**Kick-off: luggage storage robot**

A builder of automated luggage stores wants a six-axis robot arm with its gripper. It puts guests' luggage bins into racks in glazed hotel rooms and fetches them back. The builder fits 1,500 a year into its own stores, and sells the same arm with other tools for heavier loads.

What the arm has to do:
- Payload is 200 kg, gripper included, with its centre of mass up to 250 mm ahead of the tool flange and 150 mm off the flange's axis.
- Reach is 2.60 m, from the axis on which the arm turns to the wrist centre.
- The arm turns through at least 300° on its base. Base, shoulder and elbow reach 90°/s, and the three wrist joints 130°/s.
- Bins are set down within 2 mm.

What it meets:
- A full bin weighs up to 60 kg, with its centre 200 mm from its near end. Under its floor is a keel, 100 mm wide and 40 mm deep, which starts 40 mm in from that end and runs 250 mm. The bin is picked up there.
- The tool flange follows ISO 9409-1-160, with M12 threads.
- The floor is a concrete slab that is not level. The robot stands within 1.3 × 1.2 m, its connectors included, and weighs no more than 2,000 kg with everything that it stands on.
- The site has 400 V three-phase and air at 6 bar. The control cabinet stands apart and comes from the buyer.

When power fails, the arm stays where it is and keeps its bin. With the drives off, a fitter must be able to free a trapped person by letting go one joint at a time. After a year without power the arm must still know its position.

We are a foundry and machine shop with our own sheet-metal work. We cannot grind gear teeth, and we have no shot peening.

The designer's answer:

**1. Loads at the joints**

The payload weighs 1,962 N. Its centre lies at most √(450² + 150²) = 474 mm from the wrist centre, with the flange 200 mm ahead of that centre. Roll and bend therefore see 931 N m, and the flange's own axis 294 N m. I estimate 115 kg for the wrist, 45 for the forearm shaft, 180 for the elbow housing and 150 for the lower arm. With the arm stretched out level, the elbow carries about 4.65 kN m and the shoulder 11.4 kN m. The foot sees about 13.5 kN m of tilting, which I double to 27 for an emergency stop.

**2. Links that add up to 2.60 m**

The shoulder sits 320 mm ahead of the swing axis, the lower arm is 1,125 long, and the forearm runs 1,142.5 with a 200 mm offset. With the lower arm at the end of its travel, 85° from upright, that is 320 + 1,121 + 1,160 = 2,601 mm.

The elbow could be driven by a parallel link from below. That keeps a motor off the arm, but the link limits how far the forearm folds and fills the space behind the arm. I put motor and reducer at the elbow, and it turns from −180° to +70°.

**3. Carrying the shoulder**

11.4 kN m is more than the 7 kN m shoulder reducer bears, so the arm needs balancing. A counterweight 0.6 m behind the shoulder would need 8,000 / (9.81 × 0.6) = 1,360 kg, which breaks the mass limit. A spring drum behind the shoulder does it instead.

Three nested springs, 102 N/mm together, pull through a rod on an eye 220 mm from the shoulder axis. At 85° they are 367 mm short of their free length: 37.4 kN on a 212 mm lever is about 8 kN m. The worst remainder comes near −30° with the forearm reaching back, where the load is 8.0 kN m and the springs give 2.3. That leaves 5.7 for the drive.

**4. Turning without winding the cables**

A motor on the swing axis would block the way up for cables and air. So the motor stands beside the axis and drives a hollow 37:1 reducer through a 20:100 gear pair. A tube with a 94 mm bore passes through both. A steel pin under the frame meets a lug on the base just past ±170°.

**5. A tight roll joint from unground gears**

Three spur stages (76/17, 72/17 and 92/17, about 102:1) lead to the hollow forearm shaft. Hobbed and hardened teeth need 0.16 to 0.22 mm of backlash to take the distortion. Left alone, that play would show at the bin. The second shaft therefore runs in two eccentric bushes, which are turned on assembly until the last mesh is close. About 2 minutes of arc should remain, or 0.4 mm at a bin centre 0.63 m off the axis.

**6. Motors in the wrist**

Shafts through the forearm could drive bend and turn from the elbow. They would fill the bore that the cables need and add more unground gears. Putting both motors in the wrist adds 20 kg, or about 400 N m at the shoulder, which the balance above already includes.

**7. Drives**

Lasting torque is the motor's stall torque × ratio × efficiency, capped by the reducer.

| Joint | Asked | Given | Top speed |
|---|---|---|---|
| Swing | about 3,300 kg m² | 9.8 kN m peak, 90°/s in about 0.5 s | 110°/s |
| Shoulder | 5.7 kN m | 30 × 239 × 0.85 = 6.09 kN m | 110°/s |
| Elbow | 4.65 kN m | 4.9 kN m | 110°/s |
| Roll | 931 N m + hand | 1,080 N m | 190°/s |
| Bend | 931 N m + hand | 1,000 N m | 150°/s |
| Turn | 294 N m | 440 N m | 210°/s |

The reducers' own main bearings carry the swing, shoulder, elbow and turn joints. The forearm shaft has two taper roller bearings. The bend joint has a floating ball bearing opposite its reducer.

**8. Holding a bin by its keel**

Two aluminium 7075 prongs, 60 × 30 mm, pass under the floor on either side of the keel. The weight lies on them, so it does not depend on friction. Brass studs close to 88 mm and open to 118, which leaves 9 mm a side round the 100 mm keel. The grip of 3,000 N a jaw bends a prong to about 21 MPa where it narrows to 60 mm, and the bin adds less than 7.

**9. When power goes**

Every motor has a spring-applied brake. The shoulder's 5.7 kN m is 24 N m at its motor, which its brake must hold. The motor's order names no brake torque yet, and must. A board in the frame has one release button for each joint, on a feed that is live only with the cabinet's service key. In a power cut that feed is dead as well, so each robot is to come with a battery box of 24 V and 2 Ah, which is kept on its charger beside the cabinet. The box isn't in the model yet. The fitter switches the mains off, pulls the power cable from the base and plugs the box in there. Its plug has only the two contacts of the buttons' feed. A brake takes 0.7 A at most, so the box holds one open for 2 / 0.7 = 2.9 hours. Before the first robot is delivered, a brake must be let go in this way with the mains off. The air valve stays where it was, and the gripper has a spring lock. A second board counts turns from a 2.6 Ah battery at 0.15 mA: 17,300 hours.

**10. Cables and hoses**

One jacketed trunk serves all the motors and runs beside the hoses through the swing tube and the lower arm. At the elbow it has a 780 mm loop, and the hoses 1,000 mm. The tool's conduit ends on the fixed ring of a rotary union behind the gripper, so the turn joint does not wind it up.

**11. An uneven floor**

The base's M24 screws stand in pairs 104 mm apart. Floor anchors that close would share one cone of concrete. A 25.4 mm floor plate spreads eight anchors at least 300 mm apart and has four levelling screws. The worst anchor sees about 13 kN. Two 38.1 mm sole plates and four turned pads carry the feet.

**Making**

- Links, drum and wrist: ductile iron, sand-cast and milled. At 1,500 a year patterns pay their way, and cores give closed sections. The lower arm's 12 mm walls see less than 10 MPa at mid-length, so stiffness sets them.
- Gear and wrist covers: cast aluminium A356.
- Gears: 16MnCr5, hobbed and case-hardened, with ground seats.
- Pins and rod: 42CrMo4, turned, and ground except for the stop pin.
- Boxes, covers and brackets: mostly 3.04 mm S235, laser-cut and bent.
- Springs: coiled here, then sent out for peening and presetting.
- Cable cap: moulded ABS.
- Edges: cut and milled ones are broken by hand, about 0.5 mm, before paint, zinc or anodising. Left sharp, they would cut hands and hoses, and paint would draw back from them.
- Bought: motors, reducers, bearings, seals, gripper, union, valve, plugs, and the battery box with its charger.

**Assembly and service**

1. Join frame, swing reducer, stop pin, base and cable tube on a stand that is open from below. Fit the swing motor.
2. Add the shoulder reducer, lower arm and shoulder motor.
3. Build the elbow housing on a bench, set its gear play, and lift it on.
4. Compress the balancer under a press, hang it and pin its eye.
5. Fit boards and brackets. Lay the trunk while the forearm is open.
6. Bolt on the wrist, plug in its last motor and clamp the lead, then fit union and gripper.
7. Close the covers. Bolt the robot to its floor plates on site.

Each motor comes off with its pinion or input gear. The bend motor leaves through the gear side of the wrist.

**Check against the brief**

- Payload: to be tested. By these estimates shoulder, elbow and bend have only 3 to 7% of lasting torque in hand, too little to rest on guessed weights. The sums must be redone with the model's weights before release.
- Reach: met, 2,601 mm, with nothing to spare.
- Base turn: met, 340°.
- Speeds: met, 110°/s, and 150°/s or more at the wrist.
- 2 mm placing: to be tested. Only the roll joint's play is worked out; the other joints' play and deflection must be added up first.
- Bin and keel: met, 88 to 118 mm of grip.
- Flange: met, ISO 9409-1-160.
- Floor area: not shown. It is 1,163 × 1,040 mm before the floor cables are plugged in, which leaves 137 mm for their plugs and bends. These must be drawn in.
- Uneven floor: open. The M20 × 110 levelling screws have 52 mm of thread, and plate and nut take 43, so about 9 mm of lift is left. The buyer must say how far the slab is out; for more, the screws need a longer thread.
- Mass: met, about 1,630 kg.
- Supply: met, 400 V motors and a 6 bar gripper.
- Holding on power loss: provided for once the motors' order names the brake torque, to be tested.
- Freeing a person: provided for with the mains on, in a power cut only once the battery box is designed, to be tested.
- Position memory: met, about two years.

Weak spots, of which the first three stay open:
- With this gripper on, the controller must hold the bend joint to ±115°. No mechanical stop backs that limit. One must be added, or the buyer asked for a safety-rated limit in the controller.
- At both ends of travel the tool conduit bends to an estimated 38 mm, where 62 is usual. Programs should not go there in every cycle. A longer conduit or moved clamps must bring it to 62.
- The motor lead coiled in the wrist bends on about 23 mm, where 28 is usual. It needs a wider coil, or a cable rated for 23.
- Breaking the cut and milled edges is hand work on each of the 1,500 robots a year.

design.py (build123d, millimetres) builds the pieces and their assembly, and ends with product, the parts list, where each made piece names the folder of its shop programs. Its other words: bodies: what moves as one, the first standing still; joins: how the copies of a body hold; joints: a tree, each at 0 in the pose drawn; stops: copies that meet at the end of a range; loops: pins that close a linkage; couples: gears, screws, belts and cables; springs: their two ends; order: each copy with the way it comes from, and how far; show: about six seconds of the product at work; stands: false if it is held, hung or bolted down; mounted: what a wall, door or bench holds; yearly: how many are made in a year; spec: the ratings, loads, sizes and flows of such a product; turn: leaves its place by turning; drives: what moves each axis; tools: tool points with their payload; harnesses: wires and cables with their ends, holds and runs, cut to length; tolerances: datums, sizes and fits that matter, by piece. Part 1 of 5:

FILE: design.py
"""Six-axis industrial robot, 200 kg at 2.60 m, with a two-prong gripper for luggage bins.

Each link has a frame of its own on its axis: x forward, y to the robot's left, z up.
"""
import math
from bisect import bisect
from collections import defaultdict
from functools import cache
from itertools import accumulate
from typing import NamedTuple

from build123d import *


# ---------------------------------------------------------------- how sizes are written
# A place on a face square to x is (y, z), to y (x, z), to z (x, y). A way, such as "+y", is the side from which a tool or screw comes.
# An outline is its corners' arcs, anticlockwise: (centre, centre, radius), with a negative radius where it is hollow.
PITCH = {3: 0.5, 4: 0.7, 5: 0.8, 6: 1, 8: 1.25, 10: 1.5, 12: 1.75, 16: 2, 20: 2.5, 24: 3, 27: 2}
CLEARANCE = {3: 3.4, 4: 4.5, 5: 5.5, 6: 6.6, 8: 9, 10: 11, 12: 13.5, 16: 17.5, 20: 22, 24: 26}
HEAD = {3: (5.5, 2.5), 4: (7, 3), 5: (8.5, 4), 6: (10, 5), 8: (13, 6), 10: (16, 8), 12: (18, 10), 16: (24, 14), 20: (30, 17), 24: (36, 19)}  # ISO 4762: diameter, key
SHEET_T, BEND_R = 3.04, 4


def sign(way):
    return 1 if way[0] == "+" else -1


def opposite(way):
    return "+-"[way[0] == "+"] + way[1]


def polar(radius, angle, about=(0, 0)):
    return (about[0] + radius * math.cos(math.radians(angle)), about[1] + radius * math.sin(math.radians(angle)))


def circle_of(count, radius, first=0, about=(0, 0)):
    return [polar(radius, first + 360 * k / count, about) for k in range(count)]


def grid(us, vs):
    return [(u, v) for u in us for v in vs]


def corners(points, radius=0):
    """The outline of a polygon; a point's third number, or else radius, rounds its corner."""
    if sum(p[0] * q[1] - q[0] * p[1] for p, q in zip(points, points[1:] + points[:1])) < 0:
        points = points[::-1]
    arcs = []
    for before, p, after in zip(points[-1:] + points[:-1], points, points[1:] + points[:1]):
        a, b = (Vector(*p[:2]) - Vector(*before[:2])).normalized(), (Vector(*after[:2]) - Vector(*p[:2])).normalized()
        r = math.copysign(p[2] if len(p) > 2 else radius, a.cross(b).Z)
        arcs.append((p[0] - r * (a.Y + b.Y) / (1 + a.dot(b)), p[1] + r * (a.X + b.X) / (1 + a.dot(b)), r))
    return arcs


def oblong(u0, u1, v0, v1, radius=0):
    return corners([(u0, v0), (u1, v0), (u1, v1), (u0, v1)], radius)


def square(side, radius, about=(0, 0), angle=0):
    return corners(circle_of(4, side / math.sqrt(2), angle + 45, about), radius)


def normals(outline):
    """The outward direction, in radians, of the straight that follows each corner."""
    return [math.atan2(q[1] - p[1], q[0] - p[0]) - math.acos((p[2] - q[2]) / math.dist(p[:2], q[:2])) for p, q in zip(outline, outline[1:] + outline[:1])]


def inset(outline, by, least=2):
    """The outline moved inward; no rounded corner gets sharper than least."""
    out, ways = [], normals(outline)
    for (u, v, r), a, b in zip(outline, ways[-1:] + ways[:-1], ways):
        new = max(r - by, min(least, r)) if r >= 0 else min(r - by, -least)
        shift = (r - by - new) and (r - by - new) / (1 + math.cos(a - b))
        out.append((u + shift * (math.cos(a) + math.cos(b)), v + shift * (math.sin(a) + math.sin(b)), new))
    return out


def arcs_of(outline):
    """Each corner as its start, middle and end."""
    ways = normals(outline)
    for (u, v, r), a, b in zip(outline, ways[-1:] + ways[:-1], ways):
        turn = (b - a) % math.tau if r > 0 else -((a - b) % math.tau)
        yield [polar(r, math.degrees(a + turn * f), (u, v)) for f in (0, 0.5, 1)]


def round_rim(outline, by):
    """Places inside an outline's edge: the middle of each straight, and of each corner but the first."""
    arcs = list(arcs_of(inset(outline, by)))
    return [arc[1] for arc in arcs[1:]] + [((a[2][0] + b[0][0]) / 2, (a[2][1] + b[0][1]) / 2) for a, b in zip(arcs, arcs[1:] + arcs[:1])]


class Flat(NamedTuple):
    """A milled face; with band, only so wide a rim of it."""
    way: str
    floor: float
    outline: list
    depth: float = 4
    band: float = 0


class Bore(NamedTuple):
    """A milled round seat, with a lead-in at its mouth: so wide a side, on a cone of so many degrees."""
    way: str
    top: float
    floor: float
    d: float
    at: tuple = (0, 0)
    lead: float = 0
    cone: float = 90

    @property
    def lead_depth(self):
        return round(self.lead / math.tan(math.radians(self.cone / 2)), 3)


class Bevel(NamedTuple):
    """A chamfer of 45 degrees round the edge of a face."""
    way: str
    top: float
    outline: list
    width: float

    @property
    def floor(self):
        return self.top - sign(self.way) * self.width


class BackFace(NamedTuple):
    """The far side of a flange, faced by a disc cutter from the diameter of its free edge to that of its root."""
    way: str
    face: float
    edge: float
    root: float
    width: float = 6
    at: tuple = (0, 0)


class Holes(NamedTuple):
    """Holes of one size. kind: drill, flat (a spot face or counterbore), ream or tap."""
    way: str
    top: float
    depth: float
    d: float
    spots: list
    kind: str = "drill"

    def drilled(self):
        """The drill's diameter, and the depth of its full diameter."""
        if self.kind == "tap":
            return round(self.d - PITCH[self.d] + 0.01, 1), self.depth + 2 * PITCH[self.d]
        return {16: 15.875, 20: 19.844, 24: 23.812}.get(self.d, self.d - 0.2) if self.kind == "ream" else self.d, self.depth


class Bolts(NamedTuple):
    """Socket screws that pass through grip and enter their threads at face."""
    way: str
    face: float
    grip: float
    size: int
    length: int
    spots: list

    @property
    def head(self):
        return self.face + sign(self.way) * self.grip

    def tapped(self, depth=None):
        return [Holes(self.way, self.face, depth or math.ceil(self.length - self.grip + 2 * PITCH[self.size]), self.size, self.spots, "tap")]

    def cleared(self, sunk=0, d=None):
        seats = [Holes(self.way, self.head + sign(self.way) * sunk, sunk, d or math.ceil(HEAD[self.size][0]) + 2, self.spots, "flat")] if sunk else []
        return seats + [Holes(self.way, self.head, self.grip + 1, CLEARANCE[self.size], self.spots)]

    def from_thread_side(self):
        return [Holes(opposite(self.way), self.face, self.grip + 1, CLEARANCE[self.size], self.spots)]

    def punched(self):
        return [(u, v, CLEARANCE[self.size]) for u, v in self.spots]


class Sheet(NamedTuple):
    """A flat of sheet on z = 0: holes and taps are (x, y, size), windows are outlines."""
    outline: list
    holes: list = []
    taps: list = []
    windows: list = []
    flanges: list = []


class Flange(NamedTuple):
    """A leg bent up from the middle of an edge; in the leg, y runs outward from the bend."""
    at: tuple
    heading: float
    width: float
    angle: float
    leg: Sheet
    t: float = SHEET_T
    radius: float = BEND_R


def leg(width, length, radius=6, **more):
    return Sheet(corners([(-width / 2, 0), (width / 2, 0), (width / 2, length, radius), (-width / 2, length, radius)]), **more)


class Turned(NamedTuple):
    """A piece about z: its outside and its bore as (diameter, from, to), with z rising."""
    outside: list
    bore: list = []
    chamfer: float = 0.3

    def line(self, inner=False):
        """The profile as (radius, z), with every outer corner chamfered."""
        steps, out, side = self.bore if inner else self.outside, [], -1 if inner else 1
        for k, (d, z0, z1) in enumerate(steps):
            for z, other, way in ((z0, k - 1, 1), (z1, k + 1, -1)):
                rise = side * (d - steps[other][0]) / 2 if 0 <= other < len(steps) else math.inf
                out += [(d / 2 - side * self.chamfer, z), (d / 2, z + way * self.chamfer)][::way] if rise > self.chamfer > 0 else [(d / 2, z)]
        return out


class Gear(NamedTuple):
    module: float
    teeth: int
    z0: float
    z1: float

    @property
    def backlash(self):
        return BACKLASH[self.module]

    @property
    def blank(self):
        return (self.module * (self.teeth + 2), self.z0, self.z1)

    def centres(self, other):
        return self.module * (self.teeth + other.teeth) / 2


class Motor(NamedTuple):
    """A servo motor: its flange lies on z = 0, its body toward +z, its socket toward +x."""
    title: str
    flange: float
    flange_t: float
    circle: float
    screw: int
    spigot: float
    body: float
    length: float
    socket_z: float
    shaft: float
    nose: float
    bore: float
    bore_depth: float
    kg: float
    socket: float

    def bolts(self, way, face, about=(0, 0), angle=0, thread=None):
        return Bolts(way, face, self.flange_t, self.screw, self.flange_t + (thread or self.screw + 7), circle_of(4, self.circle / 2, 45 + angle, about))

    def seat(self, way, face, about=(0, 0), depth=None):
        return Bore(way, face, face - sign(way) * (depth or SPIGOT_LENGTH + 1), self.spigot, about, *RING_LEAD)

    def draw_screw(self, head, length):
        """It passes through the pinion, from its head at this level, into the floor of the hollow shaft."""
        floor = self.bore_depth - self.nose
        return Bolts("-z", floor, floor - head, self.screw - 2, length, [(0, 0)])


class Reducer(NamedTuple):
    """A cycloidal reducer: its output face lies on z = 0, its body toward -z. Screw circles are (count, radius, size); the case's O-ring is (cord, z)."""
    title: str
    body: float
    length: float
    flange: float
    flange_from: float
    flange_t: float
    carrier: float
    case_screws: tuple
    carrier_screws: tuple
    input_d: float
    ratio: float
    kg: float
    ring: tuple
    pin: tuple

    def case_spots(self, about=(0, 0)):
        return circle_of(*self.case_screws[:2], 180 / self.case_screws[0], about)

    def carrier_spots(self, about=(0, 0), first=0):
        return circle_of(*self.carrier_screws[:2], first, about)

    def pin_spots(self, about=(0, 0)):
        return [(about[0] + self.pin[0], about[1] + self.pin[1])]

    def seat(self, way, face, rim, about=(0, 0)):
        """What a link has for the carrier: a faced rim, a pilot with its lead-in, and a hole for the dowel that clocks it."""
        top = face + sign(way) * PILOT_DEPTH
        return [Bore(way, top + sign(way) * (STOCK + 1), top, rim, about), Bore(way, top, face, self.carrier, about, 1), dowel_holes(way, face, self.pin_spots(about))]


def dowel_holes(way, face, spots, spare=0):
    return Holes(way, face, DOWEL[1] / 2 + spare, DOWEL[0], spots, "ream")


def zero_mark(way, top, at):
    """Both links of each axis have such a seat: a gauge enters the two together at the axis' zero, where its turn counter is set."""
    return Holes(way, top, 6, 6, [at], "ream")


def turned_by(angle, points, about=(0, 0)):
    return [polar(math.hypot(u, v), angle + math.degrees(math.atan2(v, u)), about) for u, v in points]


# ---------------------------------------------------------------- axes
SHOULDER = (320, 780)  # axis 2: ahead of axis 1, above the feet
ARM_LENGTH, ELBOW_RISE, FOREARM_LENGTH, WRIST_LENGTH = 1125, 200, 1142.5, 200
ELBOW, ROLL = (0, ARM_LENGTH), (0, ELBOW_RISE)
POSE = {"swing": -3, "shoulder": -25.5, "elbow": 24.5, "roll": 0, "bend": 0, "turn": 0}
RANGE = {"swing": (-170, 170), "shoulder": (-65, 85), "elbow": (-180, 70), "roll": (-300, 300), "bend": (-130, 130), "turn": (-360, 360)}
# With this gripper on, the controller holds axis 5 short of where the adapter plate would meet the fork. A level bin needs no more.
GRIPPER_RANGE = {"bend": (-115, 115)}
STOCK, SEAM = 3, 1.5  # on cast faces that are machined; a cover stands back from its case
BEND_OUT = SHEET_T + BEND_R
SNUG, TIGHT, SHRUNK, PLAY = 0.025, 0.03, 0.06, 0.06  # on the diameter: shanks that a screw draws in, press fits, shrink fits, pilots
PILOT_DEPTH, CARRIER_PROUD, DOWEL, END_FLOAT = 7, 10, (8, 20), 0.4
O_RING_GROOVES = {2: (1.5, 2.7), 3: (2.3, 4)}  # cord: depth and width, ISO 3601-2
BACKLASH = {1.5: 0.16, 2: 0.18, 2.5: 0.22}  # module: the play of a pair of gears as hobbed
RING_LEAD = (1.2, 60)  # the lead-in of a bore that an O-ring is pushed into

# ---------------------------------------------------------------- motors and reducers
# Between lines, at each axis' top speed, their back EMF is 360 V (large, 4380 rpm), 340 V (medium, 3240 rpm) and 280 V (small, 2840 rpm) at most.
BIG = Motor("AC servo motor 400 V 7 kW, 30 N m and 22 A at stall, 4500 rpm, with 24 V brake, resolver, PTC and oil-tight FKM shaft seal", 170, 18, 200, 10, 130, 160, 255, 215, 40, 30, 24, 40, 27, 25)
MID = Motor("AC servo motor 400 V 3 kW, 12 N m and 7 A at stall, 3500 rpm, with 24 V brake, resolver, PTC and oil-tight FKM shaft seal", 122, 15, 145, 8, 110, 118, 235, 200, 30, 18, 18, 30, 13, 20)
SMALL = Motor("AC servo motor 400 V 1.5 kW, 6.5 N m and 4 A at stall, 3500 rpm, with 24 V brake, resolver, PTC and oil-tight FKM shaft seal", 110, 15, 130, 8, 80, 104, 200, 80, 30, 18, 18, 30, 7, 25)
SHANK_FLAT, DRAW_THREAD = 2, 24  # each pinion has a flat, and a draw screw pulls it tight into its motor's hollow shaft and holds it there
PLUG_LENGTH, PLUG_THREAD, SPIGOT_LENGTH, SPIGOT_RING_Z = 36, 25, 9, -5.5
# Each motor's nose is a wall of an oil room, so a DIN 3760 lip seal sits in its spigot. What passes a worn lip leaves by a hole in the flange's edge, ahead of the sealed bearing
MOTOR_SEAL_RISE, MOTOR_SEAL_WIDTH, LEAK_D, LEAK_Z = 15, 7, 2, 2.5
RV1 = Reducer("hollow cycloidal reducer 37:1, 4900 N m, with main bearings and seal", 350, 140, 410, 65, 40, 300, (16, 192, 12), (12, 118, 16), 130, 37, 80, (3, -115), (118, 0))
RV2 = Reducer("cycloidal reducer 239:1, 7000 N m, with main bearings and seal", 344, 140, 410, 54, 35, 300, (16, 190, 12), (12, 112, 16), 44, 239, 95, (3, -99), (112, 0))
RV3 = Reducer("cycloidal reducer 229:1, 4900 N m, with main bearings and seal", 270, 110, 324, 50, 30, 236, (16, 149, 12), (18, 92, 12), 44, 229, 46, (3, -90), (104, 0))
RV5 = Reducer("cycloidal reducer 57:1, 1000 N m, through-bolted, with main bearings and seal", 160, 80, 190, 53, 20, 132, (12, 87.5, 8), (6, 46, 12), 34, 57, 11, (2, -45), (54, 0))
RV6 = Reducer("cycloidal reducer 81:1, 1000 N m, with main bearings and seal", 160, 80, 190, 53, 20, 132, (12, 87.5, 8), (6, 38, 10), 34, 81, 11, (2, -77), (58, 0))
MOTOR_1_ANGLE, MOTOR_1_Z, MOTOR_2_Y, MOTOR_3_Y, MOTOR_4_X, MOTOR_5_Y, MOTOR_6_X = 140, 388, 85, -55, -130, -148, 80
MOTOR_4_AT = (255, 154)
OUTPUT_1_Z, OUTPUT_2_Y, OUTPUT_3_Y, OUTPUT_5_Y, OUTPUT_6_X = 150, -112, -190, -80, 180
SPAN_2, SPAN_3, SPAN_6 = MOTOR_2_Y - OUTPUT_2_Y, MOTOR_3_Y - OUTPUT_3_Y, OUTPUT_6_X - MOTOR_6_X

# ---------------------------------------------------------------- gears and their shafts, each measured from its motor's flange
PINION_1, CENTRE_GEAR = Gear(2.5, 20, -93, -71), Gear(2.5, 100, -92, -72)
PINION_4, FIRST_WHEEL = Gear(1.5, 17, -59, -39), Gear(1.5, 76, -57, -41)
FIRST_PINION, SECOND_WHEEL = Gear(2, 17, -111, -87), Gear(2, 72, -110, -88)
SECOND_PINION, ROLL_GEAR = Gear(2.5, 17, -72, -34), Gear(2.5, 92, -71, -35)
PINION_5, IDLER, BEND_WHEEL = Gear(2, 48, -38, -18), Gear(2, 90, -37, -19), Gear(2, 92, -37, -19)  # in oil, 13.7 m/s at top speed
MOTOR_1_AT = polar(PINION_1.centres(CENTRE_GEAR), MOTOR_1_ANGLE)
SECOND_AT = polar(SECOND_PINION.centres(ROLL_GEAR), -10, ROLL)
IDLER_AT = (-IDLER.centres(BEND_WHEEL), 0)
MOTOR_5_AT = (IDLER_AT[0] - IDLER.centres(PINION_5), 0)


def bearing_to(a, b):
    return math.degrees(math.atan2(b[1] - a[1], b[0] - a[0]))


def apex(a, to_a, b, to_b):
    """The point at these distances from a and b, left of the line from a to b."""
    span = math.dist(a, b)
    return polar(to_a, bearing_to(a, b) + math.degrees(math.acos((to_a ** 2 + span ** 2 - to_b ** 2) / (2 * to_a * span))), a)


def shank(motor):
    return (motor.bore + SNUG, -motor.nose, motor.bore_depth - motor.nose - 2)


FIRST_AT = apex(SECOND_AT, FIRST_PINION.centres(SECOND_WHEEL), MOTOR_4_AT, PINION_4.centres(FIRST_WHEEL))
BEARINGS = {"6004": (20, 42, 12), "3204": (20, 47, 20.6), "NJ204": (20, 47, 14), "NJ205": (25, 52, 15), "6914": (70, 100, 16), "22210": (50, 90, 23), "32020": (100, 150, 32), "32026": (130, 200, 45)}
BEARING_KINDS = {"6004": "BEARING", "3204": "double-row angular contact ball bearing", "NJ204": "cylindrical roller bearing", "NJ205": "cylindrical roller bearing",  # NJ205: C0 27 kN, for 17 kN at peak torque
                 "6914": "ball bearing, greased for life and sealed on both sides (2RS),", "22210": "spherical roller bearing with grease groove W33,", "32020": "taper roller bearing", "32026": "taper roller bearing"}
LAY_FRONT, LAY_REAR = -32, -114  # the shoulders of both lay shafts
# Both bearings of the second shaft sit in eccentric bushes, drawn at their zero; 12 degrees take 0.10 of play from the last mesh and 0.07 from the one before.
# The hardened set is rolled on slip bushes until 0.02 is left at the tightest tooth, and both are pressed in at that angle, with retaining compound:
# about 2 minutes are left at the forearm. The teeth's 17 kN turn a bush with 34 N m at most, against 56 N m of friction from that load alone
ECCENTRIC_D, ECCENTRIC_PRESS, ECCENTRIC_THROW, ECCENTRIC_ANGLE, ECCENTRIC_WIDTH = 66, 0.04, 2, 3, BEARINGS["NJ205"][2]
ECCENTRIC_AT = polar(-ECCENTRIC_THROW, ECCENTRIC_ANGLE, SECOND_AT)
ECCENTRIC = Turned([(ECCENTRIC_D + ECCENTRIC_PRESS, 0, ECCENTRIC_WIDTH)], [(45, 0, ECCENTRIC_WIDTH)], 1)
ECCENTRIC_CUTS = [Bore("+z", ECCENTRIC_WIDTH, -0.5, BEARINGS["NJ205"][1], (ECCENTRIC_THROW, 0), 0.5), Holes("+z", ECCENTRIC_WIDTH, 6, 3, [(-28.5, 0)])]  # the hole takes the setting tool's pin
PINION_1_BLANK = Turned([PINION_1.blank, (40, PINION_1.z1, -BIG.nose), shank(BIG)])
PINION_4_BLANK = Turned([PINION_4.blank, (20, PINION_4.z1, -MID.nose), shank(MID)])
PINION_5_BLANK = Turned([PINION_5.blank, shank(MID)])
DRAW_1, DRAW_4, DRAW_5 = BIG.draw_screw(PINION_1.z0 + 9, 110), MID.draw_screw(PINION_4.z0, 80), MID.draw_screw(PINION_5.z0, 70)
CENTRE_GEAR_BLANK = Turned([CENTRE_GEAR.blank], [(126, CENTRE_GEAR.z0, CENTRE_GEAR.z1)])
FIRST_WHEEL_BLANK = Turned([FIRST_WHEEL.blank], [(24, FIRST_WHEEL.z0, FIRST_WHEEL.z1)])
FIRST_SHAFT = Turned([(20.01, -128, LAY_REAR), (26, LAY_REAR, FIRST_PINION.z0), FIRST_PINION.blank, (28, FIRST_PINION.z1, FIRST_WHEEL.z0), (24 + TIGHT, FIRST_WHEEL.z0, LAY_FRONT), (20.01, LAY_FRONT, -19)])
# The second wheel is shrunk on (H6/u6) over a long hub: at a friction of 0.1 it holds 800 N m, and 590 at the least interference, against a peak of 443; its key is a spare
SECOND_SEAT, SECOND_HUB = 32, (62, SECOND_WHEEL.z1, -76)
SECOND_WHEEL_BLANK = Turned([SECOND_WHEEL.blank, SECOND_HUB], [(SECOND_SEAT, SECOND_WHEEL.z0, SECOND_HUB[2])])
SECOND_SHAFT = Turned([(25.01, -128, LAY_REAR), (SECOND_SEAT + SHRUNK, LAY_REAR, SECOND_HUB[2]), (35.5, SECOND_HUB[2], SECOND_PINION.z0), SECOND_PINION.blank, (32, SECOND_PINION.z1, LAY_FRONT), (25.01, LAY_FRONT, -18)])
ROLL_GEAR_BLANK = Turned([ROLL_GEAR.blank, (116, ROLL_GEAR.z1, -28)], [(95, ROLL_GEAR.z0, -28)])
GEAR_PULLER = Holes("-z", ROLL_GEAR.z0, 20, 12, circle_of(2, 82, 90), "tap")
IDLER_SEAT_Z, IDLER_ENDS = IDLER.z0 + BEARINGS["3204"][2], (-41, -14)
IDLER_BLANK = Turned([(60, IDLER_ENDS[0], IDLER.z0), IDLER.blank, (60, IDLER.z1, IDLER_ENDS[1])], [(46.99, IDLER_ENDS[0], IDLER_SEAT_Z), (41, IDLER_SEAT_Z, IDLER_ENDS[1])])
IDLER_GROOVE = (49.5, IDLER.z0 - 1.85, IDLER.z0)  # DIN 472
IDLER_PIN = Turned([(20.01, IDLER.z0 + 0.5, IDLER_SEAT_Z), (26, IDLER_SEAT_Z, -12), (20.04, -12, 18)], chamfer=1)
IDLER_BOLT = Bolts("-z", IDLER.z0 + 0.5, 2.5, 8, 16, [(0, 0)])
BEND_WHEEL_BLANK = Turned([BEND_WHEEL.blank], [(24, BEND_WHEEL.z0, BEND_WHEEL.z1)])
BEND_SHAFT = Turned([(20.01, -51, -40), (24 + TIGHT, -40, BEND_WHEEL.z1), (30, BEND_WHEEL.z1, -11), (MID.bore + TIGHT, -11, 17)])
# DIN 6885 keys: width, height, length, depth in the shaft, shaft diameter, middle
KEYS = {"centre": (10, 8, 18, 4, 126, -82), "first": (8, 7, 14, 4, 24, -48), "second": (10, 8, 32, 5, SECOND_SEAT, -94), "roll": (14, 9, 40, 5.5, 95, -49), "bend": (8, 7, 14, 4, 24, -29)}

# ---------------------------------------------------------------- floor plates
FLOOR_T, SOLE_T, PAD_T = 25.4, 38.1, 38
FEET_Z = FLOOR_T + SOLE_T + PAD_T
SOLE_Z, FLOOR_Z = -PAD_T, -PAD_T - SOLE_T
BOLT_CIRCLE, BOLT_SPREAD, WASHER_T, FOOT_T = 400, 7.5, 4, 48
BASE_BOLTS = Bolts("+z", SOLE_Z, PAD_T + FOOT_T + WASHER_T, 24, 120, [polar(BOLT_CIRCLE, 45 + 90 * k + s * BOLT_SPREAD) for k in range(4) for s in (-1, 1)])
PAD_R, PAD_HOLE = polar(BOLT_CIRCLE, BOLT_SPREAD)
PAD = Turned([(160, 0, PAD_T)], chamfer=2)
PAD_CUTS = [Holes("+z", PAD_T, PAD_T + 1, CLEARANCE[24], grid([0], (-PAD_HOLE, PAD_HOLE)), "flat"), Holes("+z", PAD_T, 20, 16, [(0, 0)], "ream")]
GUIDE_PINS = circle_of(2, PAD_R, 45)
SOLE_BOLTS = Bolts("+z", FLOOR_Z, SOLE_T, 20, 60, grid((-320, 0, 320), (-415, 415)))
LEVELLING = grid((-485, 485), (-320, 320))
ANCHORS = grid((-485, 485), (-160, 160, -460, 460))
FLOOR_SIDE = [(540, 100), (540, 520), (-540, 520), (-540, 100), (-400, 100), (-400, -100)]
FLOOR_PLATE = Sheet(corners(FLOOR_SIDE + [(-x, -y) for x, y in FLOOR_SIDE], 45), [(0, 0, 560)], [(*s, 20) for s in SOLE_BOLTS.spots + LEVELLING])
FLOOR_CUTS = [Holes("+z", FLOOR_T, FLOOR_T + 1, 22, ANCHORS)]
SOLE_PLATE = Sheet(oblong(-420, 420, 185, 455, 40), taps=[(x, y, 24) for x, y in BASE_BOLTS.spots if y > 0])
SOLE_CUTS = [Holes("+z", SOLE_T, SOLE_T + 1, CLEARANCE[20], [s for s in SOLE_BOLTS.spots if s[1] > 0])]

# ---------------------------------------------------------------- base
NECK_R, NECK_Z, DECK_Z, LID_Z = 230, 252, 118, 205
BASE_LOW = 3  # it bears on its four feet only
BASE_NECK = [(0, 110), (240, 110), (240, 184), (NECK_R + 2, 192, 6), (NECK_R, NECK_Z, 3), (0, NECK_Z)]
BASE_WELL = [(0, NECK_Z + 5), (215, NECK_Z + 5), (211, 146, 8), (168, 146),
             (165, OUTPUT_1_Z + PILOT_DEPTH + STOCK), (147, OUTPUT_1_Z + PILOT_DEPTH + STOCK), (146, OUTPUT_1_Z + STOCK), (0, OUTPUT_1_Z + STOCK)]
# Skirt and feet are one skin: the cone runs on over the feet, and their flanks sweep into the skirt
BASE_R, BASE_EDGE = 330, 7
BASE_CONE = [(0, 0), (520, 0), (520, FOOT_T + STOCK), (404, FOOT_T + STOCK, 60), (324, 104, 150), (254, 186), (0, 186)]
FOOT_CORNERS = [(28, 420, 30), (43.5, 502, 40), (56, 426, 28)]  # angle, reach and radius of its end, toe and side
FOOT_FLARES, FLARE_R = (14, 68), 46
BASE_ROOM = [(0, -10), (318, -10), (314, 95, 10), (255, 166, 6), (229, 166, 6), (225, DECK_Z - STOCK, 8), (0, DECK_Z - STOCK)]
FOOT = [(298, 111, 5), (370, 168, 30), (370, 351, 42), (222, 351, 28), (146, 278, 5)]  # its sole
BOLT_BAY = corners([(301, 152, 16), (480, 290), (290, 480), (194, 277, 14), (262, 223, 200)])
FOOT_GUSSET = {40: [(-240, 140), (-290, 108), (-385, 140), (-385, 222), (-290, 170)], 176: [(-312, 158), (-328, 132), (-385, 146), (-385, 222), (-330, 182)]}  # it ties each rear foot to the rear wall
FOOT_POCKETS = [corners([(274, 108), (357, 174), (357, 215), (250, 160)], 8), corners([(145, 263), (200, 316), (212, 304), (178, 244)], 4)]
JACKING = Holes("+z", FOOT_T + STOCK, FOOT_T + 2 * STOCK + 2, 16, [(sx * x, sy * y) for x, y in ((352, 300), (305, 335)) for sx, sy in grid((-1, 1), (-1, 1))], "tap")
RIB_COUNT, RIB_FIRST, RIB_Z, RIB_HOLE_R = 24, 15, 200, 259
RIB = {120: oblong(240, 303, -21, 21, 6), RIB_Z: oblong(226, 277, -15, 15, 5)}
TUNNEL, TUNNEL_ROOM = oblong(-392, -236, -90, 90, 12), oblong(-430, -215, -74, 74, 12)
REAR_WALL = oblong(-398, -368, -236, 236, 10)
STOP_R, STOP_LUG, STOP_LUG_Z = 335, oblong(-366, -326, -36, 36, 10), 285
SYNC_LUG, SYNC_Z = oblong(-280, -222, -26, 26, 8), 240
OIL_PLUG_D, OIL_PLUG_THREAD = 34, 16
BASE_DRAIN = Holes("+y", 298, 18, OIL_PLUG_THREAD, [(0, 166)], "tap")  # it opens the well round the reducer, where oil gathers if the main seal leaks
WELL_PASSAGE = BASE_DRAIN._replace(depth=90, d=10, kind="drill")
WELL_PLUG = Holes("+x", 262, 18, OIL_PLUG_THREAD, [(0, 192)], "tap")  # in place of the front rib: the well is inspected here
SUMP_DRAIN, CARRIER_OIL_D = Holes("-z", DECK_Z, OUTPUT_1_Z - DECK_Z + 4, 12, [(-86, 0)], "tap"), 10  # under the carrier's oil hole; a hose leads from it to the rear box
LID_BOLTS = Bolts("+z", LID_Z, SHEET_T, 6, 16, grid([-383], (-200, -65, 65, 200)))
BOX_BOLTS = Bolts("+z", LID_Z, SHEET_T, 6, 16, grid([-568], (-180, 0, 180)))
CARRIER_1_BOLTS = Bolts("-z", OUTPUT_1_Z, OUTPUT_1_Z - DECK_Z, 16, 55, RV1.carrier_spots(first=15))
TUBE_D = 105
TUBE_RING_Z, DECK_RING = DECK_Z + 12, 200
TUBE_GROOVE = (TUBE_D - 2 * O_RING_GROOVES[3][0], TUBE_RING_Z - 2, TUBE_RING_Z + 2)
CABLE_TUBE = Turned([(139, DECK_Z - 8, DECK_Z), (TUBE_D - 0.2, DECK_Z, 356)], [(94, DECK_Z - 8, 356)], 2)
TUBE_BOLTS = Bolts("-z", DECK_Z, 9.6, 6, 20, circle_of(3, 61))
BASE_CLAMPS = grid([-190], (-26, 26))
EARTH_BOLT = Bolts("-z", DECK_Z, 1, 6, 10, [(-160, 100)])
BOND_BOLTS = EARTH_BOLT._replace(way="-x", face=-401, spots=[(200, 150), (-200, 150)])  # for the earth leads of box and lid
SOLES = [Flat("-z", 0, inset(corners([(sx * x, sy * y, r) for x, y, r in FOOT]), -9)) for sx, sy in grid((-1, 1), (-1, 1))]
BASE_CUTS = [
    Bore("-z", DECK_Z - 4, DECK_Z, 420), Bore("-z", DECK_Z, OUTPUT_1_Z + 4, TUBE_D, (0, 0), *RING_LEAD), SUMP_DRAIN, zero_mark("-y", -NECK_R - 1, (0, 225)),
    *CARRIER_1_BOLTS.cleared(), *TUBE_BOLTS.tapped(), *EARTH_BOLT.tapped(), *BOND_BOLTS.tapped(), Holes("-z", DECK_Z, 12, 6, BASE_CLAMPS, "tap"), Holes("-z", 0, FOOT_T + 4, 16, GUIDE_PINS, "ream"),
    *RV1.seat("+z", OUTPUT_1_Z, 340), Flat("+z", LID_Z, oblong(-425, -367, -262, 262, 26)), *LID_BOLTS.tapped(),
    Holes("+z", FOOT_T + 8, 8, 50, BASE_BOLTS.spots, "flat"), Holes("+z", FOOT_T, FOOT_T + 0.5, 30, BASE_BOLTS.spots, "flat"),
    JACKING, BASE_DRAIN, WELL_PASSAGE, WELL_PLUG, WELL_PLUG._replace(depth=52, d=10, kind="drill"),
    Holes("+z", RIB_Z, 16, 12, [s for s in circle_of(RIB_COUNT, RIB_HOLE_R, RIB_FIRST)[:-1] if s[0] > -245], "tap")]  # for extra stops
BOX_X, BOX_HALF, BOX_LOW = -593, 238, 15
BOX_TOP, BOX_SIDE, BOX_FLOOR = LID_Z - BEND_OUT, 215, 187  # the lengths of its sides and floor
BOX_MID, BOX_HIGH = (BOX_LOW + BOX_TOP) / 2, BOX_TOP - BOX_LOW
# The box closes on the base's rear wall: its sides are screwed to pads on that wall's ends, and the lid lies on wall, sides and lip, so that it bears a fitter's step
BOX_PAD = oblong(-397, -369, 8, LID_Z - 1, 4)
SIDE_BOLTS = [Bolts(way, sign(way) * (BOX_HALF + BEND_R), SHEET_T, 8, 16, grid([-383], (80, 185))) for way in ("+y", "-y")]
BOX_STUD_AT, LID_STUD_AT, EARTH_NUT_H = (205, 150), (-465, -175), 6
POWER_AT, SIGNAL_AT, USER_AT, AIR_AT, OIL_AT = (120, 90), (10, 90), (-70, 90), (-140, 90), (-105, 40)
POWER_BOLTS = Bolts("-x", BOX_X, 5, 4, 16, grid((POWER_AT[0] - 51.5, POWER_AT[0] + 51.5), (POWER_AT[1] - 16, POWER_AT[1] + 16)))


def box_leg(root, width, length, **more):
    """A leg that widens past the reliefs at its root, and so closes the box's corners."""
    half = [(root / 2, 0), (root / 2, 4, 1), (width / 2, 4, 1), (width / 2, length, 2)]
    return Sheet(corners(half + [(-x, *rest) for x, *rest in half[::-1]]), **more)


def box_side(s):
    """Its lower corner is cut away for the base's foot."""
    root, edge = BOX_HIGH / 2, BOX_HIGH / 2 + BEND_OUT
    points = [(root, 0), (root, 4, 1), (edge, 4, 1), (edge, BOX_SIDE - 12, 2), (edge - 50, BOX_SIDE - 12, 2), (edge - 58, BOX_SIDE, 2), (-edge, BOX_SIDE, 2), (-edge, 4, 1), (-root, 4, 1), (-root, 0)]
    return Sheet(corners([(s * x, *rest) for x, *rest in points]), [(s * (BOX_MID - z), x - BOX_X - BEND_OUT, d) for x, z, d in SIDE_BOLTS[0].punched()])


CONNECTOR_BOX = Sheet(oblong(-BOX_HALF, BOX_HALF, BOX_LOW, BOX_TOP), [(*s, PLUG_THREAD + 0.5) for s in (SIGNAL_AT, USER_AT, AIR_AT, OIL_AT)] + POWER_BOLTS.punched() + [(*BOX_STUD_AT, CLEARANCE[6])], [],
                      [oblong(POWER_AT[0] - 43, POWER_AT[0] + 43, POWER_AT[1] - 18, POWER_AT[1] + 18, 3)],
                      [*(Flange((s * BOX_HALF, BOX_MID), 90 - 90 * s, BOX_HIGH, 90, box_side(s)) for s in (1, -1)),
                       Flange((0, BOX_LOW), -90, 468, 90, box_leg(468, 2 * SIDE_BOLTS[0].face - 1, BOX_FLOOR)),
                       Flange((0, BOX_TOP), 90, 440, 90, leg(440, 32, taps=[(y, x - BOX_X - BEND_OUT, BOX_BOLTS.size) for x, y in BOX_BOLTS.spots]))])
BOX_LID = Sheet(corners([(-615, -258), (-430, -258), (-370, -215, 6), (-370, 215, 6), (-430, 258), (-615, 258)]), LID_BOLTS.punched() + BOX_BOLTS.punched() + [(*LID_STUD_AT, CLEARANCE[6])],
                flanges=[Flange((-522.5, s * 258), 90 * s, 185, -45, leg(185, 16)) for s in (1, -1)])
BASE_CUTS += [cut for bolts in SIDE_BOLTS for cut in bolts.tapped()]

# ---------------------------------------------------------------- frame
SKIRT_Z, PLATFORM_Z, GEAR_ROOM_Z = OUTPUT_1_Z + RV1.flange_from + RV1.flange_t, 350, 337
SKIRT = [(0, SKIRT_Z - STOCK), (NECK_R, SKIRT_Z - STOCK), (NECK_R, 278), (NECK_R + 4, 282), (NECK_R + 3, 332, 12), (212, PLATFORM_Z + STOCK, 10), (0, PLATFORM_Z + STOCK)]
SKIRT_ROOM = [(0, 240), (RV1.body / 2 - STOCK, 240), (RV1.body / 2 - STOCK, 290), (208, 290, 8), (208, GEAR_ROOM_Z, 16), (0, GEAR_ROOM_Z)]
CHEEK = [(150, 382, 55), (180, 384, 55), (312, 443, 55), (*SHOULDER, 224)]
CHEEK_LEVELS = [(-60, 3), (-25, 0), (10, 3), (38, 19), (56, 48)]
CHEEK_SEAM, CHEEK_FRONT = [(-9, -1), (0, -2), (7, 0)], oblong(340, 560, 440, 1010)  # the raised band down its front edge
CHEEK_TAPS = Holes("+y", 76, 48, 10, [polar(122, a, SHOULDER) for a in (48, 95)], "tap")  # oil level and filler of axis 2
CHEEK_DRAIN = Holes("+y", CHEEK_LEVELS[-1][0], 28, 10, [polar(142, -75, SHOULDER)], "tap")
RIM = [(148, 40), (176, 40), (168, 82, 5), (154, 82, 5)]
RIM_TOP = oblong(100, 540, 740, 1000)
CHEEK_ROOM = [(135, 390, 20), (210, 392, 20), (305, 450, 35), (385, 545, 10), (320, 556, -10), (125, 640, 10)]
REAR_WEB = {340: [(100, 20), (125, 20), (122, 205), (72, 208)], 470: [(100, 20), (130, 20), (126, 206), (66, 210)], 590: [(100, 15), (150, 15), (140, 204), (52, 208)],
            680: [(103, 10), (166, 10), (152, 156), (92, 158)], 760: [(113, 10), (172, 10), (165, 98), (141, 99)], 825: [(134, 10), (177, 10), (173, 79), (158, 79)]}
FRONT_WEB = {425: [(280, 10), (345, 10), (328, 150), (280, 150)], 580: [(395, 10), (440, 10), (408, 100), (392, 100)], 770: [(468, 10), (505, 10), (488, 80), (473, 80)]}
# The side wall grows out of the round skirt, and leans in to the rear web. Rows: z, rear x, inner y, and its outer y at the rear, the crown and the front
SIDE_WALL = [(328, -98, 166, 196, 232, 184), (352, -112, 180, 206, 224, 198), (378, -118, 186, 212, 220, 210), (398, -104, 186, 212, 220, 211), (418, -64, 186, 212, 220, 211),
             (470, -32, 186, 211, 220, 212), (570, 16, 184, 210, 218, 212), (620, 54, 160, 190, 198, 190), (684, 98, 122, 148, 152, 146)]
SIDE_WALL_FRONT = 116
SIDE_TAPS = Holes("+y", 221, 41, 10, [(54, 562), (50, 522), (50, 405), (-22, 403), (-95, 378)], "tap")
COVER = corners([(294, 662), (124, 654), (102, 625), (86, 410), (97, 376), (162, 372), (322, 428), (322, 535, 60)], 14)
COVER_Y, RECESS_Y, RECESS_WALL = 224, 100, 19
FOAM_T, FOAM_SQUEEZED, MEMBRANE_T = 3, 2, 1  # the seals of the boards' recess
BOX_ROOM = corners([(122, 392), (165, 390), (304, 442), (304, 556), (126, 636)], 14)
RECESS_HOLE, CABLE_SEAL_X = (142, 500, 56), 100  # y, z, diameter: the cables' way in
RECESS_VENT = Holes("+x", 311, 32, 12, [(155, 630)], "tap")  # the sealed recess breathes here
KNEE = corners([(108, 335), (205, 335), (345, 405), (440, 520), (492, 622), (452, 622), (400, 570), (355, 486), (108, 470)], 10)
HAUNCH = corners([(106, 338), (135, 338), (335, 402), (388, 482), (106, 468)], 14)
KNEE_Y, HAUNCH_Y = -135, -185
TOP_LUG, LIFTING_TAP = corners([(300, 985), (424, 950), (396, 1020), (310, 1022)], 8), Holes("+y", 12, 76, 16, [(366, 1006)], "tap")
HOSE_LUG, HOSE_LUG_Y = corners([(72, 795), (130, 740), (170, 930), (72, 880)], 12), 6
PIN_BOSS, PIN_BOSS_Z, PIN_CAP = oblong(285, 385, -46, 46, 30), (385, 490), (395, 432, 62)  # the cap: x, z, diameter
PIVOT, BALANCER_Y, CRADLE_HALF, CRADLE_T = (-338, 620), -194, 178, 44
# A cradle arm is crowned on its outer face, and its heel curls under. Rows: depth under that face, radius round the pivot, and the heel's rear x, front x, lowest z and radius
CRADLE_ARM = [(0, 47, -314, -222, 482, 16), (5, 54, -323, -215, 471, 22), (13, 58, -328, -210, 462, 26), (22, 60, -329, -207, 454, 27), (33, 60, -326, -204, 438, 27), (CRADLE_T, 59, -320, -200, 412, 27)]
CRADLE = {-8: [(-237, 296), (-138, 296), (-200, 452), (-308, 452), (-298, 366)], -100: [(-240, 296), (-100, 296), (-135, 422), (-302, 425), (-298, 362)],
          -260: [(-246, 326), (-138, 326), (-152, 422), (-302, 425), (-298, 372)], -398: [(-276, 408), (-190, 408), (-214, 486), (-322, 486), (-316, 436)]}
# Under the drum a gusset carries the inner arm on into the box. Rows: y, and its rear x, front x and top
CRADLE_GUSSET, CRADLE_GUSSET_Z = {-12: (-316, -208, 520), -30: (-310, -202, 478), -52: (-304, -196, 456), -84: (-298, -190, 424)}, 396
CRADLE_LEDGE, CRADLE_LEDGE_Y = corners([(-232, 298), (-316, 392), (-316, 404), (-246, 404), (-226, 346), (-208, 346), (-208, 298)], 5), 54  # under the inner arm
FRAME_CLAMP_X, FRAME_CLAMP, HAUNCH_CLAMP_X, HAUNCH_CLAMP = 85, (0, 430), 100, (-160, 432)
CASE_1_BOLTS = Bolts("-z", SKIRT_Z, RV1.flange_t, 12, 60, RV1.case_spots())
CASE_2_BOLTS = Bolts("-y", OUTPUT_2_Y + RV2.flange_from + RV2.flange_t, RV2.flange_t, 12, 55, RV2.case_spots(SHOULDER))
MOTOR_1_BOLTS, MOTOR_2_BOLTS = BIG.bolts("+z", MOTOR_1_Z, MOTOR_1_AT, MOTOR_1_ANGLE), BIG.bolts("+y", MOTOR_2_Y, SHOULDER)
COVER_BOLTS = Bolts("+y", COVER_Y, FOAM_SQUEEZED + SHEET_T, 6, 16, [(285, 651), (129, 644), (104, 520), (105, 386), (312, 436)])
HOSE_BRACKET_BOLTS = Bolts("+y", HOSE_LUG_Y, SHEET_T, 8, 20, grid([92], (818, 850)))
FRAME_OIL, FRAME_OIL_Y = (40, 306), 234
FRAME_FILLER = Holes("+z", PLATFORM_Z + STOCK, 20, OIL_PLUG_THREAD, [(40, -125)], "tap")
# The cradle is a closed box, as the outer pivot twists it with 5 kN m; its core stands in three round windows
CRADLE_ROOM = {-40: [(-248, 344), (-168, 372), (-192, 418), (-290, 420), (-280, 370)], -100: [(-240, 326), (-136, 372), (-150, 402), (-282, 405), (-279, 368)],
               -200: [(-236, 334), (-146, 334), (-161, 402), (-282, 405), (-279, 374)], -260: [(-239, 346), (-160, 346), (-169, 402), (-282, 405), (-279, 380)],
               -370: [(-263, 413), (-201, 413), (-212, 450), (-298, 452), (-295, 431)]}
CRADLE_WINDOWS, CRADLE_WINDOW_D = {(-232, -110): 340, (-218, -195): 337, (-228, -280): 372}, 44  # each with the level of the flat pad under it, where its drains start
CRADLE_DRAINS = Holes("+z", 385, 92, 8.5, [at for window in CRADLE_WINDOWS for at in circle_of(3, 12, 180, window)])
PIVOT_LOCKS = Holes("+z", PIVOT[1] + 61, 41, 10, grid([PIVOT[0]], (BALANCER_Y + s * (CRADLE_HALF + 18) for s in (1, -1))), "tap")
# The dampers of axes 2 and 3 are struck so many degrees past the ends of the range, on faces that point at the axis
DAMPER_SIZE, OVERRUN, DAMPER_R, DAMPER_ANGLES = (46, 46, 40), 2, 222, (57, 90)
FRONT_STOP, REAR_STOP = (corners(turned_by(angle - end + s * OVERRUN, [(r, s * (DAMPER_SIZE[1] / 2 + back)) for r, back in ((211, 0), (252, 0), (236, 44), (203, 76), (194, 72))], SHOULDER), 3)
                         for angle, end, s in zip(DAMPER_ANGLES, RANGE["shoulder"][::-1], (-1, 1)))
STOP_LUG_Y = -106
CHEEK_PAD, CHEEK_PAD_X = oblong(-56, -22, SHOULDER[1] - 30, SHOULDER[1] + 30, 5), 550
PLAQUE, PLAQUE_ANGLE = [(-26, 306, 17), (26, 306, 17)], 115
MILLED_PLAY, STOP_SEAT = 0.2, Bore("-z", PIN_BOSS_Z[0], 450, 38, (STOP_R, 0))
STOP_SEAT_ROOF = 18  # the boss stands on into the cored rooms: the seat is blind and walled all round, so a blow bends the pin and spares the frame
STOP_PIN = Turned([(36, 245, 300), (42, 300, STOP_SEAT.top), (STOP_SEAT.d - MILLED_PLAY, STOP_SEAT.top, STOP_SEAT.floor - 2)], chamfer=1)
SMB_SIZE, SMB_AT, SMB_Y = (84, 150), (232, 535), RECESS_Y + 20
BRAKE_BOARD_SIZE, BRAKE_BOARD_AT, BRAKE_BOARD_Y = (56, 150), (154, 484), RECESS_Y + 110
BOARD_T, BOARD_EDGE, BOARD_HOLE = 1.6, 5.5, 4.3


def board_holes(size, about=(0, 0)):
    return grid(*((c - s / 2 + BOARD_EDGE, c + s / 2 - BOARD_EDGE) for c, s in zip(about, size)))


PIVOT_FACES = {"+y": BALANCER_Y + CRADLE_HALF + CRADLE_T, "-y": BALANCER_Y - CRADLE_HALF - CRADLE_T}
MAST_T, MAST_BEND_R, MAST_WIDTH = 6.35, 12, 48  # a strap of S355: it yields at 115 N m, or 330 N on its tip
MAST_BOLTS = Bolts("-y", PIVOT_FACES["-y"], MAST_T, 8, 25, [(-290, 502), (-250, 502), (-270, 545)])

FRAME_CUTS = [
    Flat("-z", SKIRT_Z, square(470, 234), band=66), Bore("-z", SKIRT_Z, 291, RV1.body, (0, 0), *RING_LEAD), *CASE_1_BOLTS.tapped(),
    zero_mark("-y", -NECK_R, (0, 267)), zero_mark("+x", CHEEK_PAD_X, (-39, SHOULDER[1])), PIVOT_LOCKS,
    Bore("-z", STOP_SEAT.top - 12, STOP_SEAT.top, 48, STOP_SEAT.at), STOP_SEAT,
    Flat("+z", MOTOR_1_Z, square(184, 18, MOTOR_1_AT, MOTOR_1_ANGLE), 30), BIG.seat("+z", MOTOR_1_Z, MOTOR_1_AT), *MOTOR_1_BOLTS.tapped(),
    Bore("-z", GEAR_ROOM_Z, GEAR_ROOM_Z + 12, 125, lead=1), FRAME_FILLER, CRADLE_DRAINS,
    Bore("-y", -61, CASE_2_BOLTS.face, RV2.flange + 2, SHOULDER), Bore("-y", CASE_2_BOLTS.face, OUTPUT_2_Y + RV2.length + 2, RV2.body, SHOULDER, *RING_LEAD), *CASE_2_BOLTS.tapped(),
    Flat("+y", MOTOR_2_Y, square(200, 26, SHOULDER)), BIG.seat("+y", MOTOR_2_Y, SHOULDER), *MOTOR_2_BOLTS.tapped(),
    Flat("+y", COVER_Y, inset(COVER, -14), band=45), *COVER_BOLTS.tapped(),
    Flat("+y", HOSE_LUG_Y, oblong(50, 112, 780, 895, 26), 44), *HOSE_BRACKET_BOLTS.tapped(),
    Holes("+y", RECESS_Y + 4, 4, 14, board_holes(SMB_SIZE, SMB_AT) + board_holes(BRAKE_BOARD_SIZE, BRAKE_BOARD_AT), "flat"),
    Holes("+y", RECESS_Y, 9, 4, board_holes(SMB_SIZE, SMB_AT) + board_holes(BRAKE_BOARD_SIZE, BRAKE_BOARD_AT), "tap"),
    SIDE_TAPS, LIFTING_TAP, CHEEK_TAPS, CHEEK_DRAIN, RECESS_VENT,
    Holes("+y", FRAME_OIL_Y + 4, 4, 38, [FRAME_OIL], "flat"), Holes("+y", FRAME_OIL_Y, 36, OIL_PLUG_THREAD, [FRAME_OIL], "tap"),
    *(cut for way, face in PIVOT_FACES.items() for cut in (Bore(way, face + sign(way), face - 6 * sign(way), 85, PIVOT), Bore(way, face - 6 * sign(way), face - (CRADLE_T + 1) * sign(way), 50, PIVOT, 1))),
    *MAST_BOLTS.tapped(), Holes("+x", PIN_CAP[0], 54, 10, [(0, PIN_CAP[1])], "tap"),
    Holes("-x", FRAME_CLAMP_X, 12, 6, [FRAME_CLAMP], "tap"), Holes("-x", HAUNCH_CLAMP_X, 12, 6, [HAUNCH_CLAMP], "tap")]
COVER_OUT = COVER_BOLTS.head
BUTTON_X, BUTTON_PITCH, BUTTON_HEIGHT = 146, 19, 13  # the release buttons are pressed through the membrane, 0.4 above them
BUTTON_WINDOW = [(BUTTON_X, BRAKE_BOARD_AT[1] - 50, 10), (BUTTON_X, BRAKE_BOARD_AT[1] + 50, 10)]
GUARD_BOLTS = Bolts("+y", COVER_OUT, SHEET_T, 3, 8, grid([BUTTON_X - 17], (436, 484, 532)))
BATTERY_LID_BOLTS = Bolts("+y", COVER_OUT, FOAM_SQUEEZED + SHEET_T, 3, 10, grid((230, 292), [474]))
SPARE_SOCKET_AT, BATTERY_WINDOW = (152, 602), oblong(240, 282, 451, 497, 4)
BOARD_COVER = Sheet(COVER, COVER_BOLTS.punched() + [(*SPARE_SOCKET_AT, 20)], [(*s, b.size) for b in (GUARD_BOLTS, BATTERY_LID_BOLTS) for s in b.spots], [BUTTON_WINDOW, BATTERY_WINDOW])
BATTERY_LID = Sheet(corners([(236, 443), (286, 443), (286, 464, 2), (299, 468), (299, 480), (286, 484, 2), (286, 505), (236, 505), (236, 484, 2), (223, 480), (223, 468), (236, 464, 2)], 4), BATTERY_LID_BOLTS.punched())
COVER_GASKET = Sheet(COVER, COVER_BOLTS.punched(), windows=[inset(COVER, RECESS_WALL)])
LID_GASKET = BATTERY_LID._replace(windows=[BATTERY_WINDOW])
BUTTON_MEMBRANE = Sheet(oblong(BUTTON_X - 14, BUTTON_X + 14, BRAKE_BOARD_AT[1] - 70, BRAKE_BOARD_AT[1] + 70, 6))
BATTERY_SIZE, BATTERY_AT = (36, 40, 34), (261, 474)
BUTTON_GUARD = Sheet(corners([(121, 408, 20), (170, 408, 10), (170, 560, 10), (121, 560, 20)]), GUARD_BOLTS.punched(), windows=[BUTTON_WINDOW], flanges=[Flange((170, 484), 0, 130, -90, leg(130, 36, 16))])
HOSE_CLAMP = (4, 700)
BAR_X, BAR_Z, BAR_POST = (-34, 80), (666, 690), 50  # a bar on two posts guards the hoses under their clamp
BAR_BOLTS = Bolts("+y", HOSE_BRACKET_BOLTS.head + BAR_POST, SHEET_T, 4, 8, grid((BAR_X[0] + 10, BAR_X[1] - 10), [sum(BAR_Z) / 2]))
HOSE_BAR = Sheet(oblong(*BAR_X, *BAR_Z, 6), BAR_BOLTS.punched())
HOSE_BRACKET = Sheet(corners([(108, 866), (22, 866), (-16, 760), (-16, BAR_Z[1]), *grid(BAR_X[:1], BAR_Z[::-1]), *grid(BAR_X[1:], BAR_Z), (24, BAR_Z[1]), (24, 760), (44, 802), (108, 802)], 8),
                     HOSE_BRACKET_BOLTS.punched(), [(*HOSE_CLAMP, 6), *((*at, BAR_BOLTS.size) for at in BAR_BOLTS.spots)])
MAST_X, MAST_Z, MAST_CLAMPS, MAST_SIDE_CLAMP = -458, 837, (105, 295), (-190, 715)
MAST_FRONT, MAST_REAR = MAST_X + MAST_WIDTH / 2, MAST_X - MAST_WIDTH / 2
HOSE_MAST = Sheet(corners([(-306, 486, 10), (-226, 486, 10), (-226, 660, 40), (-172, 698, 12), (-172, 732, 12), (MAST_FRONT, 732, 30), (MAST_FRONT, MAST_Z), (MAST_REAR, MAST_Z), (MAST_REAR, 676, 70),
                           (-284, 676, 30), (-284, 560, 30), (-306, 525, 20)]), MAST_BOLTS.punched(), [(*MAST_SIDE_CLAMP, 6)],
                  flanges=[Flange((MAST_X, MAST_Z), 90, MAST_WIDTH, -90, leg(MAST_WIDTH, 318, 18, taps=[(0, y, 6) for y in MAST_CLAMPS]), MAST_T, MAST_BEND_R)])

# ---------------------------------------------------------------- balancer, along z from its pivot
DRUM_R, DRUM_REAR, SPRING_SEAT, NOSE_Z, TRUNNION_Y = 168, -160, 329, 380, 176
DRUM = [(0, DRUM_REAR - 6), (186, DRUM_REAR - 6), (186, -128, 8), (DRUM_R, -112, 12), (DRUM_R, 342, 26), (96, 352, 10), (85, NOSE_Z + 4, 8), (0, NOSE_Z + 4)]
SPRING_RIBS, SPRING_HUB_R, SPRING_RIB_H = (110, 80), 58.5, 14  # on the piston and on the drum's floor, ribs and a hub keep each spring in its own track


def spring_tracks(level, way):
    """The profile of a spring seat, from the outer rib inward."""
    top = level + way * SPRING_RIB_H
    return [p for r in SPRING_RIBS for p in ((r + 3.5, level), (r + 2.5, top, 2), (r - 2.5, top, 2), (r - 3.5, level))] + [(SPRING_HUB_R, level), (SPRING_HUB_R - 1, top, 2)]


GUIDE_Z, WIPER_Z, WIPER_D = 200, 342, 75
DRUM_ROOM = [(0, -240), (155, -240), (155, SPRING_SEAT, 12), *spring_tracks(SPRING_SEAT, -1), (50, SPRING_SEAT - 20), (47, GUIDE_Z, 4), (31, GUIDE_Z), (31, 353), (42, 353), (42, 440), (0, 440)]
DRUM_LUG, DRUM_LUG_HOLE = corners([(160, 60), (160, 135), (198, 115), (198, 82)], 10), (183, 98)
END_PLATE_T = 9.53
END_PLATE_BOLTS = Bolts("-z", DRUM_REAR, END_PLATE_T, 10, 25, circle_of(8, 170, 22.5))
END_CAP_BOLTS = Bolts("-z", DRUM_REAR - END_PLATE_T, 8, 6, 16, circle_of(4, 76, 45))
END_PLATE = Sheet(corners(circle_of(8, 192, 22.5), 90), END_PLATE_BOLTS.punched() + [(0, 0, 120)], [(*s, 6) for s in END_CAP_BOLTS.spots])
END_CAP = Turned([(128, END_CAP_BOLTS.head - 8, END_CAP_BOLTS.head), (175, END_CAP_BOLTS.head, END_CAP_BOLTS.face)], chamfer=3)
END_CAP_RECESS = Bore("+z", END_CAP_BOLTS.face, END_CAP_BOLTS.face - 4, 110)  # room for the piston's hub at dead centre
ROD_D, GUIDE = 60, Turned([(70.06, GUIDE_Z, WIPER_Z - 1)], [(60.2, GUIDE_Z, WIPER_Z - 1)], 1)
# A nipple on the drum's nose feeds a groove round the bush, and through two holes the first of three grooves in its bore; spent grease leaves into the drum
GREASE_Z, NIPPLE_THREAD, NIPPLE_REACH = 325, 8, 70
GUIDE_GROOVE, GUIDE_POCKETS = (67, GREASE_Z - 3, GREASE_Z + 3), [(63, z - 3, z + 3) for z in (GREASE_Z, GREASE_Z - 25, GREASE_Z - 50)]
GUIDE_HOLES = [Holes(way, sign(way) * GUIDE_GROOVE[0] / 2, 4, 3, [(0, GREASE_Z)]) for way in ("+x", "-x")]
GREASE_WAY = Pos(35, 0, GREASE_Z) * Rot(0, 60, 0)
GREASE_CUTS = [Holes("+z", NIPPLE_REACH, 10, NIPPLE_THREAD, [(0, 0)], "tap"), Holes("+z", NIPPLE_REACH, NIPPLE_REACH + 3, 6.5, [(0, 0)])]
GUIDE_SEATS = [Bore("+z", NOSE_Z, WIPER_Z + 9, 96), Bore("+z", WIPER_Z + 9, WIPER_Z, WIPER_D, lead=1), Bore("+z", WIPER_Z, GUIDE_Z - 1, 70, lead=1)]
DRUM_CUTS = [Bore("-z", DRUM_REAR - 7, DRUM_REAR, 384), Bore("+z", NOSE_Z + 5, NOSE_Z, 200), *GUIDE_SEATS, *END_PLATE_BOLTS.tapped(),
             *(cut for way in ("+y", "-y") for cut in (Bore(way, sign(way) * (TRUNNION_Y + 4), sign(way) * TRUNNION_Y, 130), Bore(way, sign(way) * TRUNNION_Y, sign(way) * (TRUNNION_Y - 20), 47, lead=1))),
             Holes("+y", 14, 28, 14, [DRUM_LUG_HOLE])]
EYE, EYE_R, EYE_HALF, EYE_SHANK, PISTON_Z = (-215, -45), 62, 25, 100, -594  # the eye on the lower arm; the rest from the eye's centre
ROD_THREAD, ROD_END = 27, 32
ROD = Turned([(ROD_THREAD, PISTON_Z - ROD_END, PISTON_Z - 5), (ROD_THREAD - 3, PISTON_Z - 5, PISTON_Z), (ROD_D, PISTON_Z, -EYE_SHANK),
              (ROD_THREAD - 3, -EYE_SHANK, 5 - EYE_SHANK), (ROD_THREAD, 5 - EYE_SHANK, ROD_END + 4 - EYE_SHANK)], chamfer=1.2)
# A spanner holds the rod by these flats, which never reach the bush. A pin spanner turns the piston onto it, and holds both through the end plate while the eye is tightened
ROD_FLATS = [Flat(way, sign(way) * 25, oblong(-34, 34, PISTON_Z + 18, PISTON_Z + 48, 12), 6) for way in ("+x", "-x")]
PISTON_PINS = Holes("-z", -ROD_END, 12, 10, circle_of(2, 34))
PISTON_T, PISTON_PARTING = 19, -12
PISTON = [(0, -ROD_END - STOCK), (48, -ROD_END - STOCK, 3), (51, -PISTON_T, 3), (141.5, -PISTON_T, 2), (142, PISTON_PARTING), (141, 0, 1), *spring_tracks(0, 1), (51, SPRING_RIB_H, 2), (48, STOCK, 3), (0, STOCK)]
PISTON_CUTS = [Bore("-z", -ROD_END - STOCK - 1, -ROD_END, 104), Bore("+z", STOCK + 1, 0, ROD_D + 8), Holes("+z", 0, ROD_END + 5, ROD_THREAD, [(0, 0)], "tap"), PISTON_PINS]
# Together 102 N/mm: 13 kN with the arm upright, 38 kN at 85 degrees, where they are 223 long and 35 short of solid (28 at the stop).
# They work to 730 MPa in hardened and tempered 54SiCr6 wire, and the middle one is left-handed. They go out to be shot-peened and preset, as the shop has no machine for that.
SPRINGS = {"Outer spring": (26, 282, 5.2), "Middle spring": (20, 210, 7.3), "Inner spring": (15, 150, 10.4)}  # wire, outside, active coils
SPRING_FREE = 590
EYE_OUTLINE = [(0, 0, EYE_R), (-50, -70, -20), (-27, -EYE_SHANK, 3), (27, -EYE_SHANK, 3), (50, -70, -20)]
CIRCLIP_GROOVE = BackFace("+y", 14.65, 90, 93.5, 3.15)  # DIN 472
EYE_GREASE = Holes("+x", EYE_R, 20, NIPPLE_THREAD, [(0, 0)], "tap")  # it meets the groove and holes of the bearing's outer ring
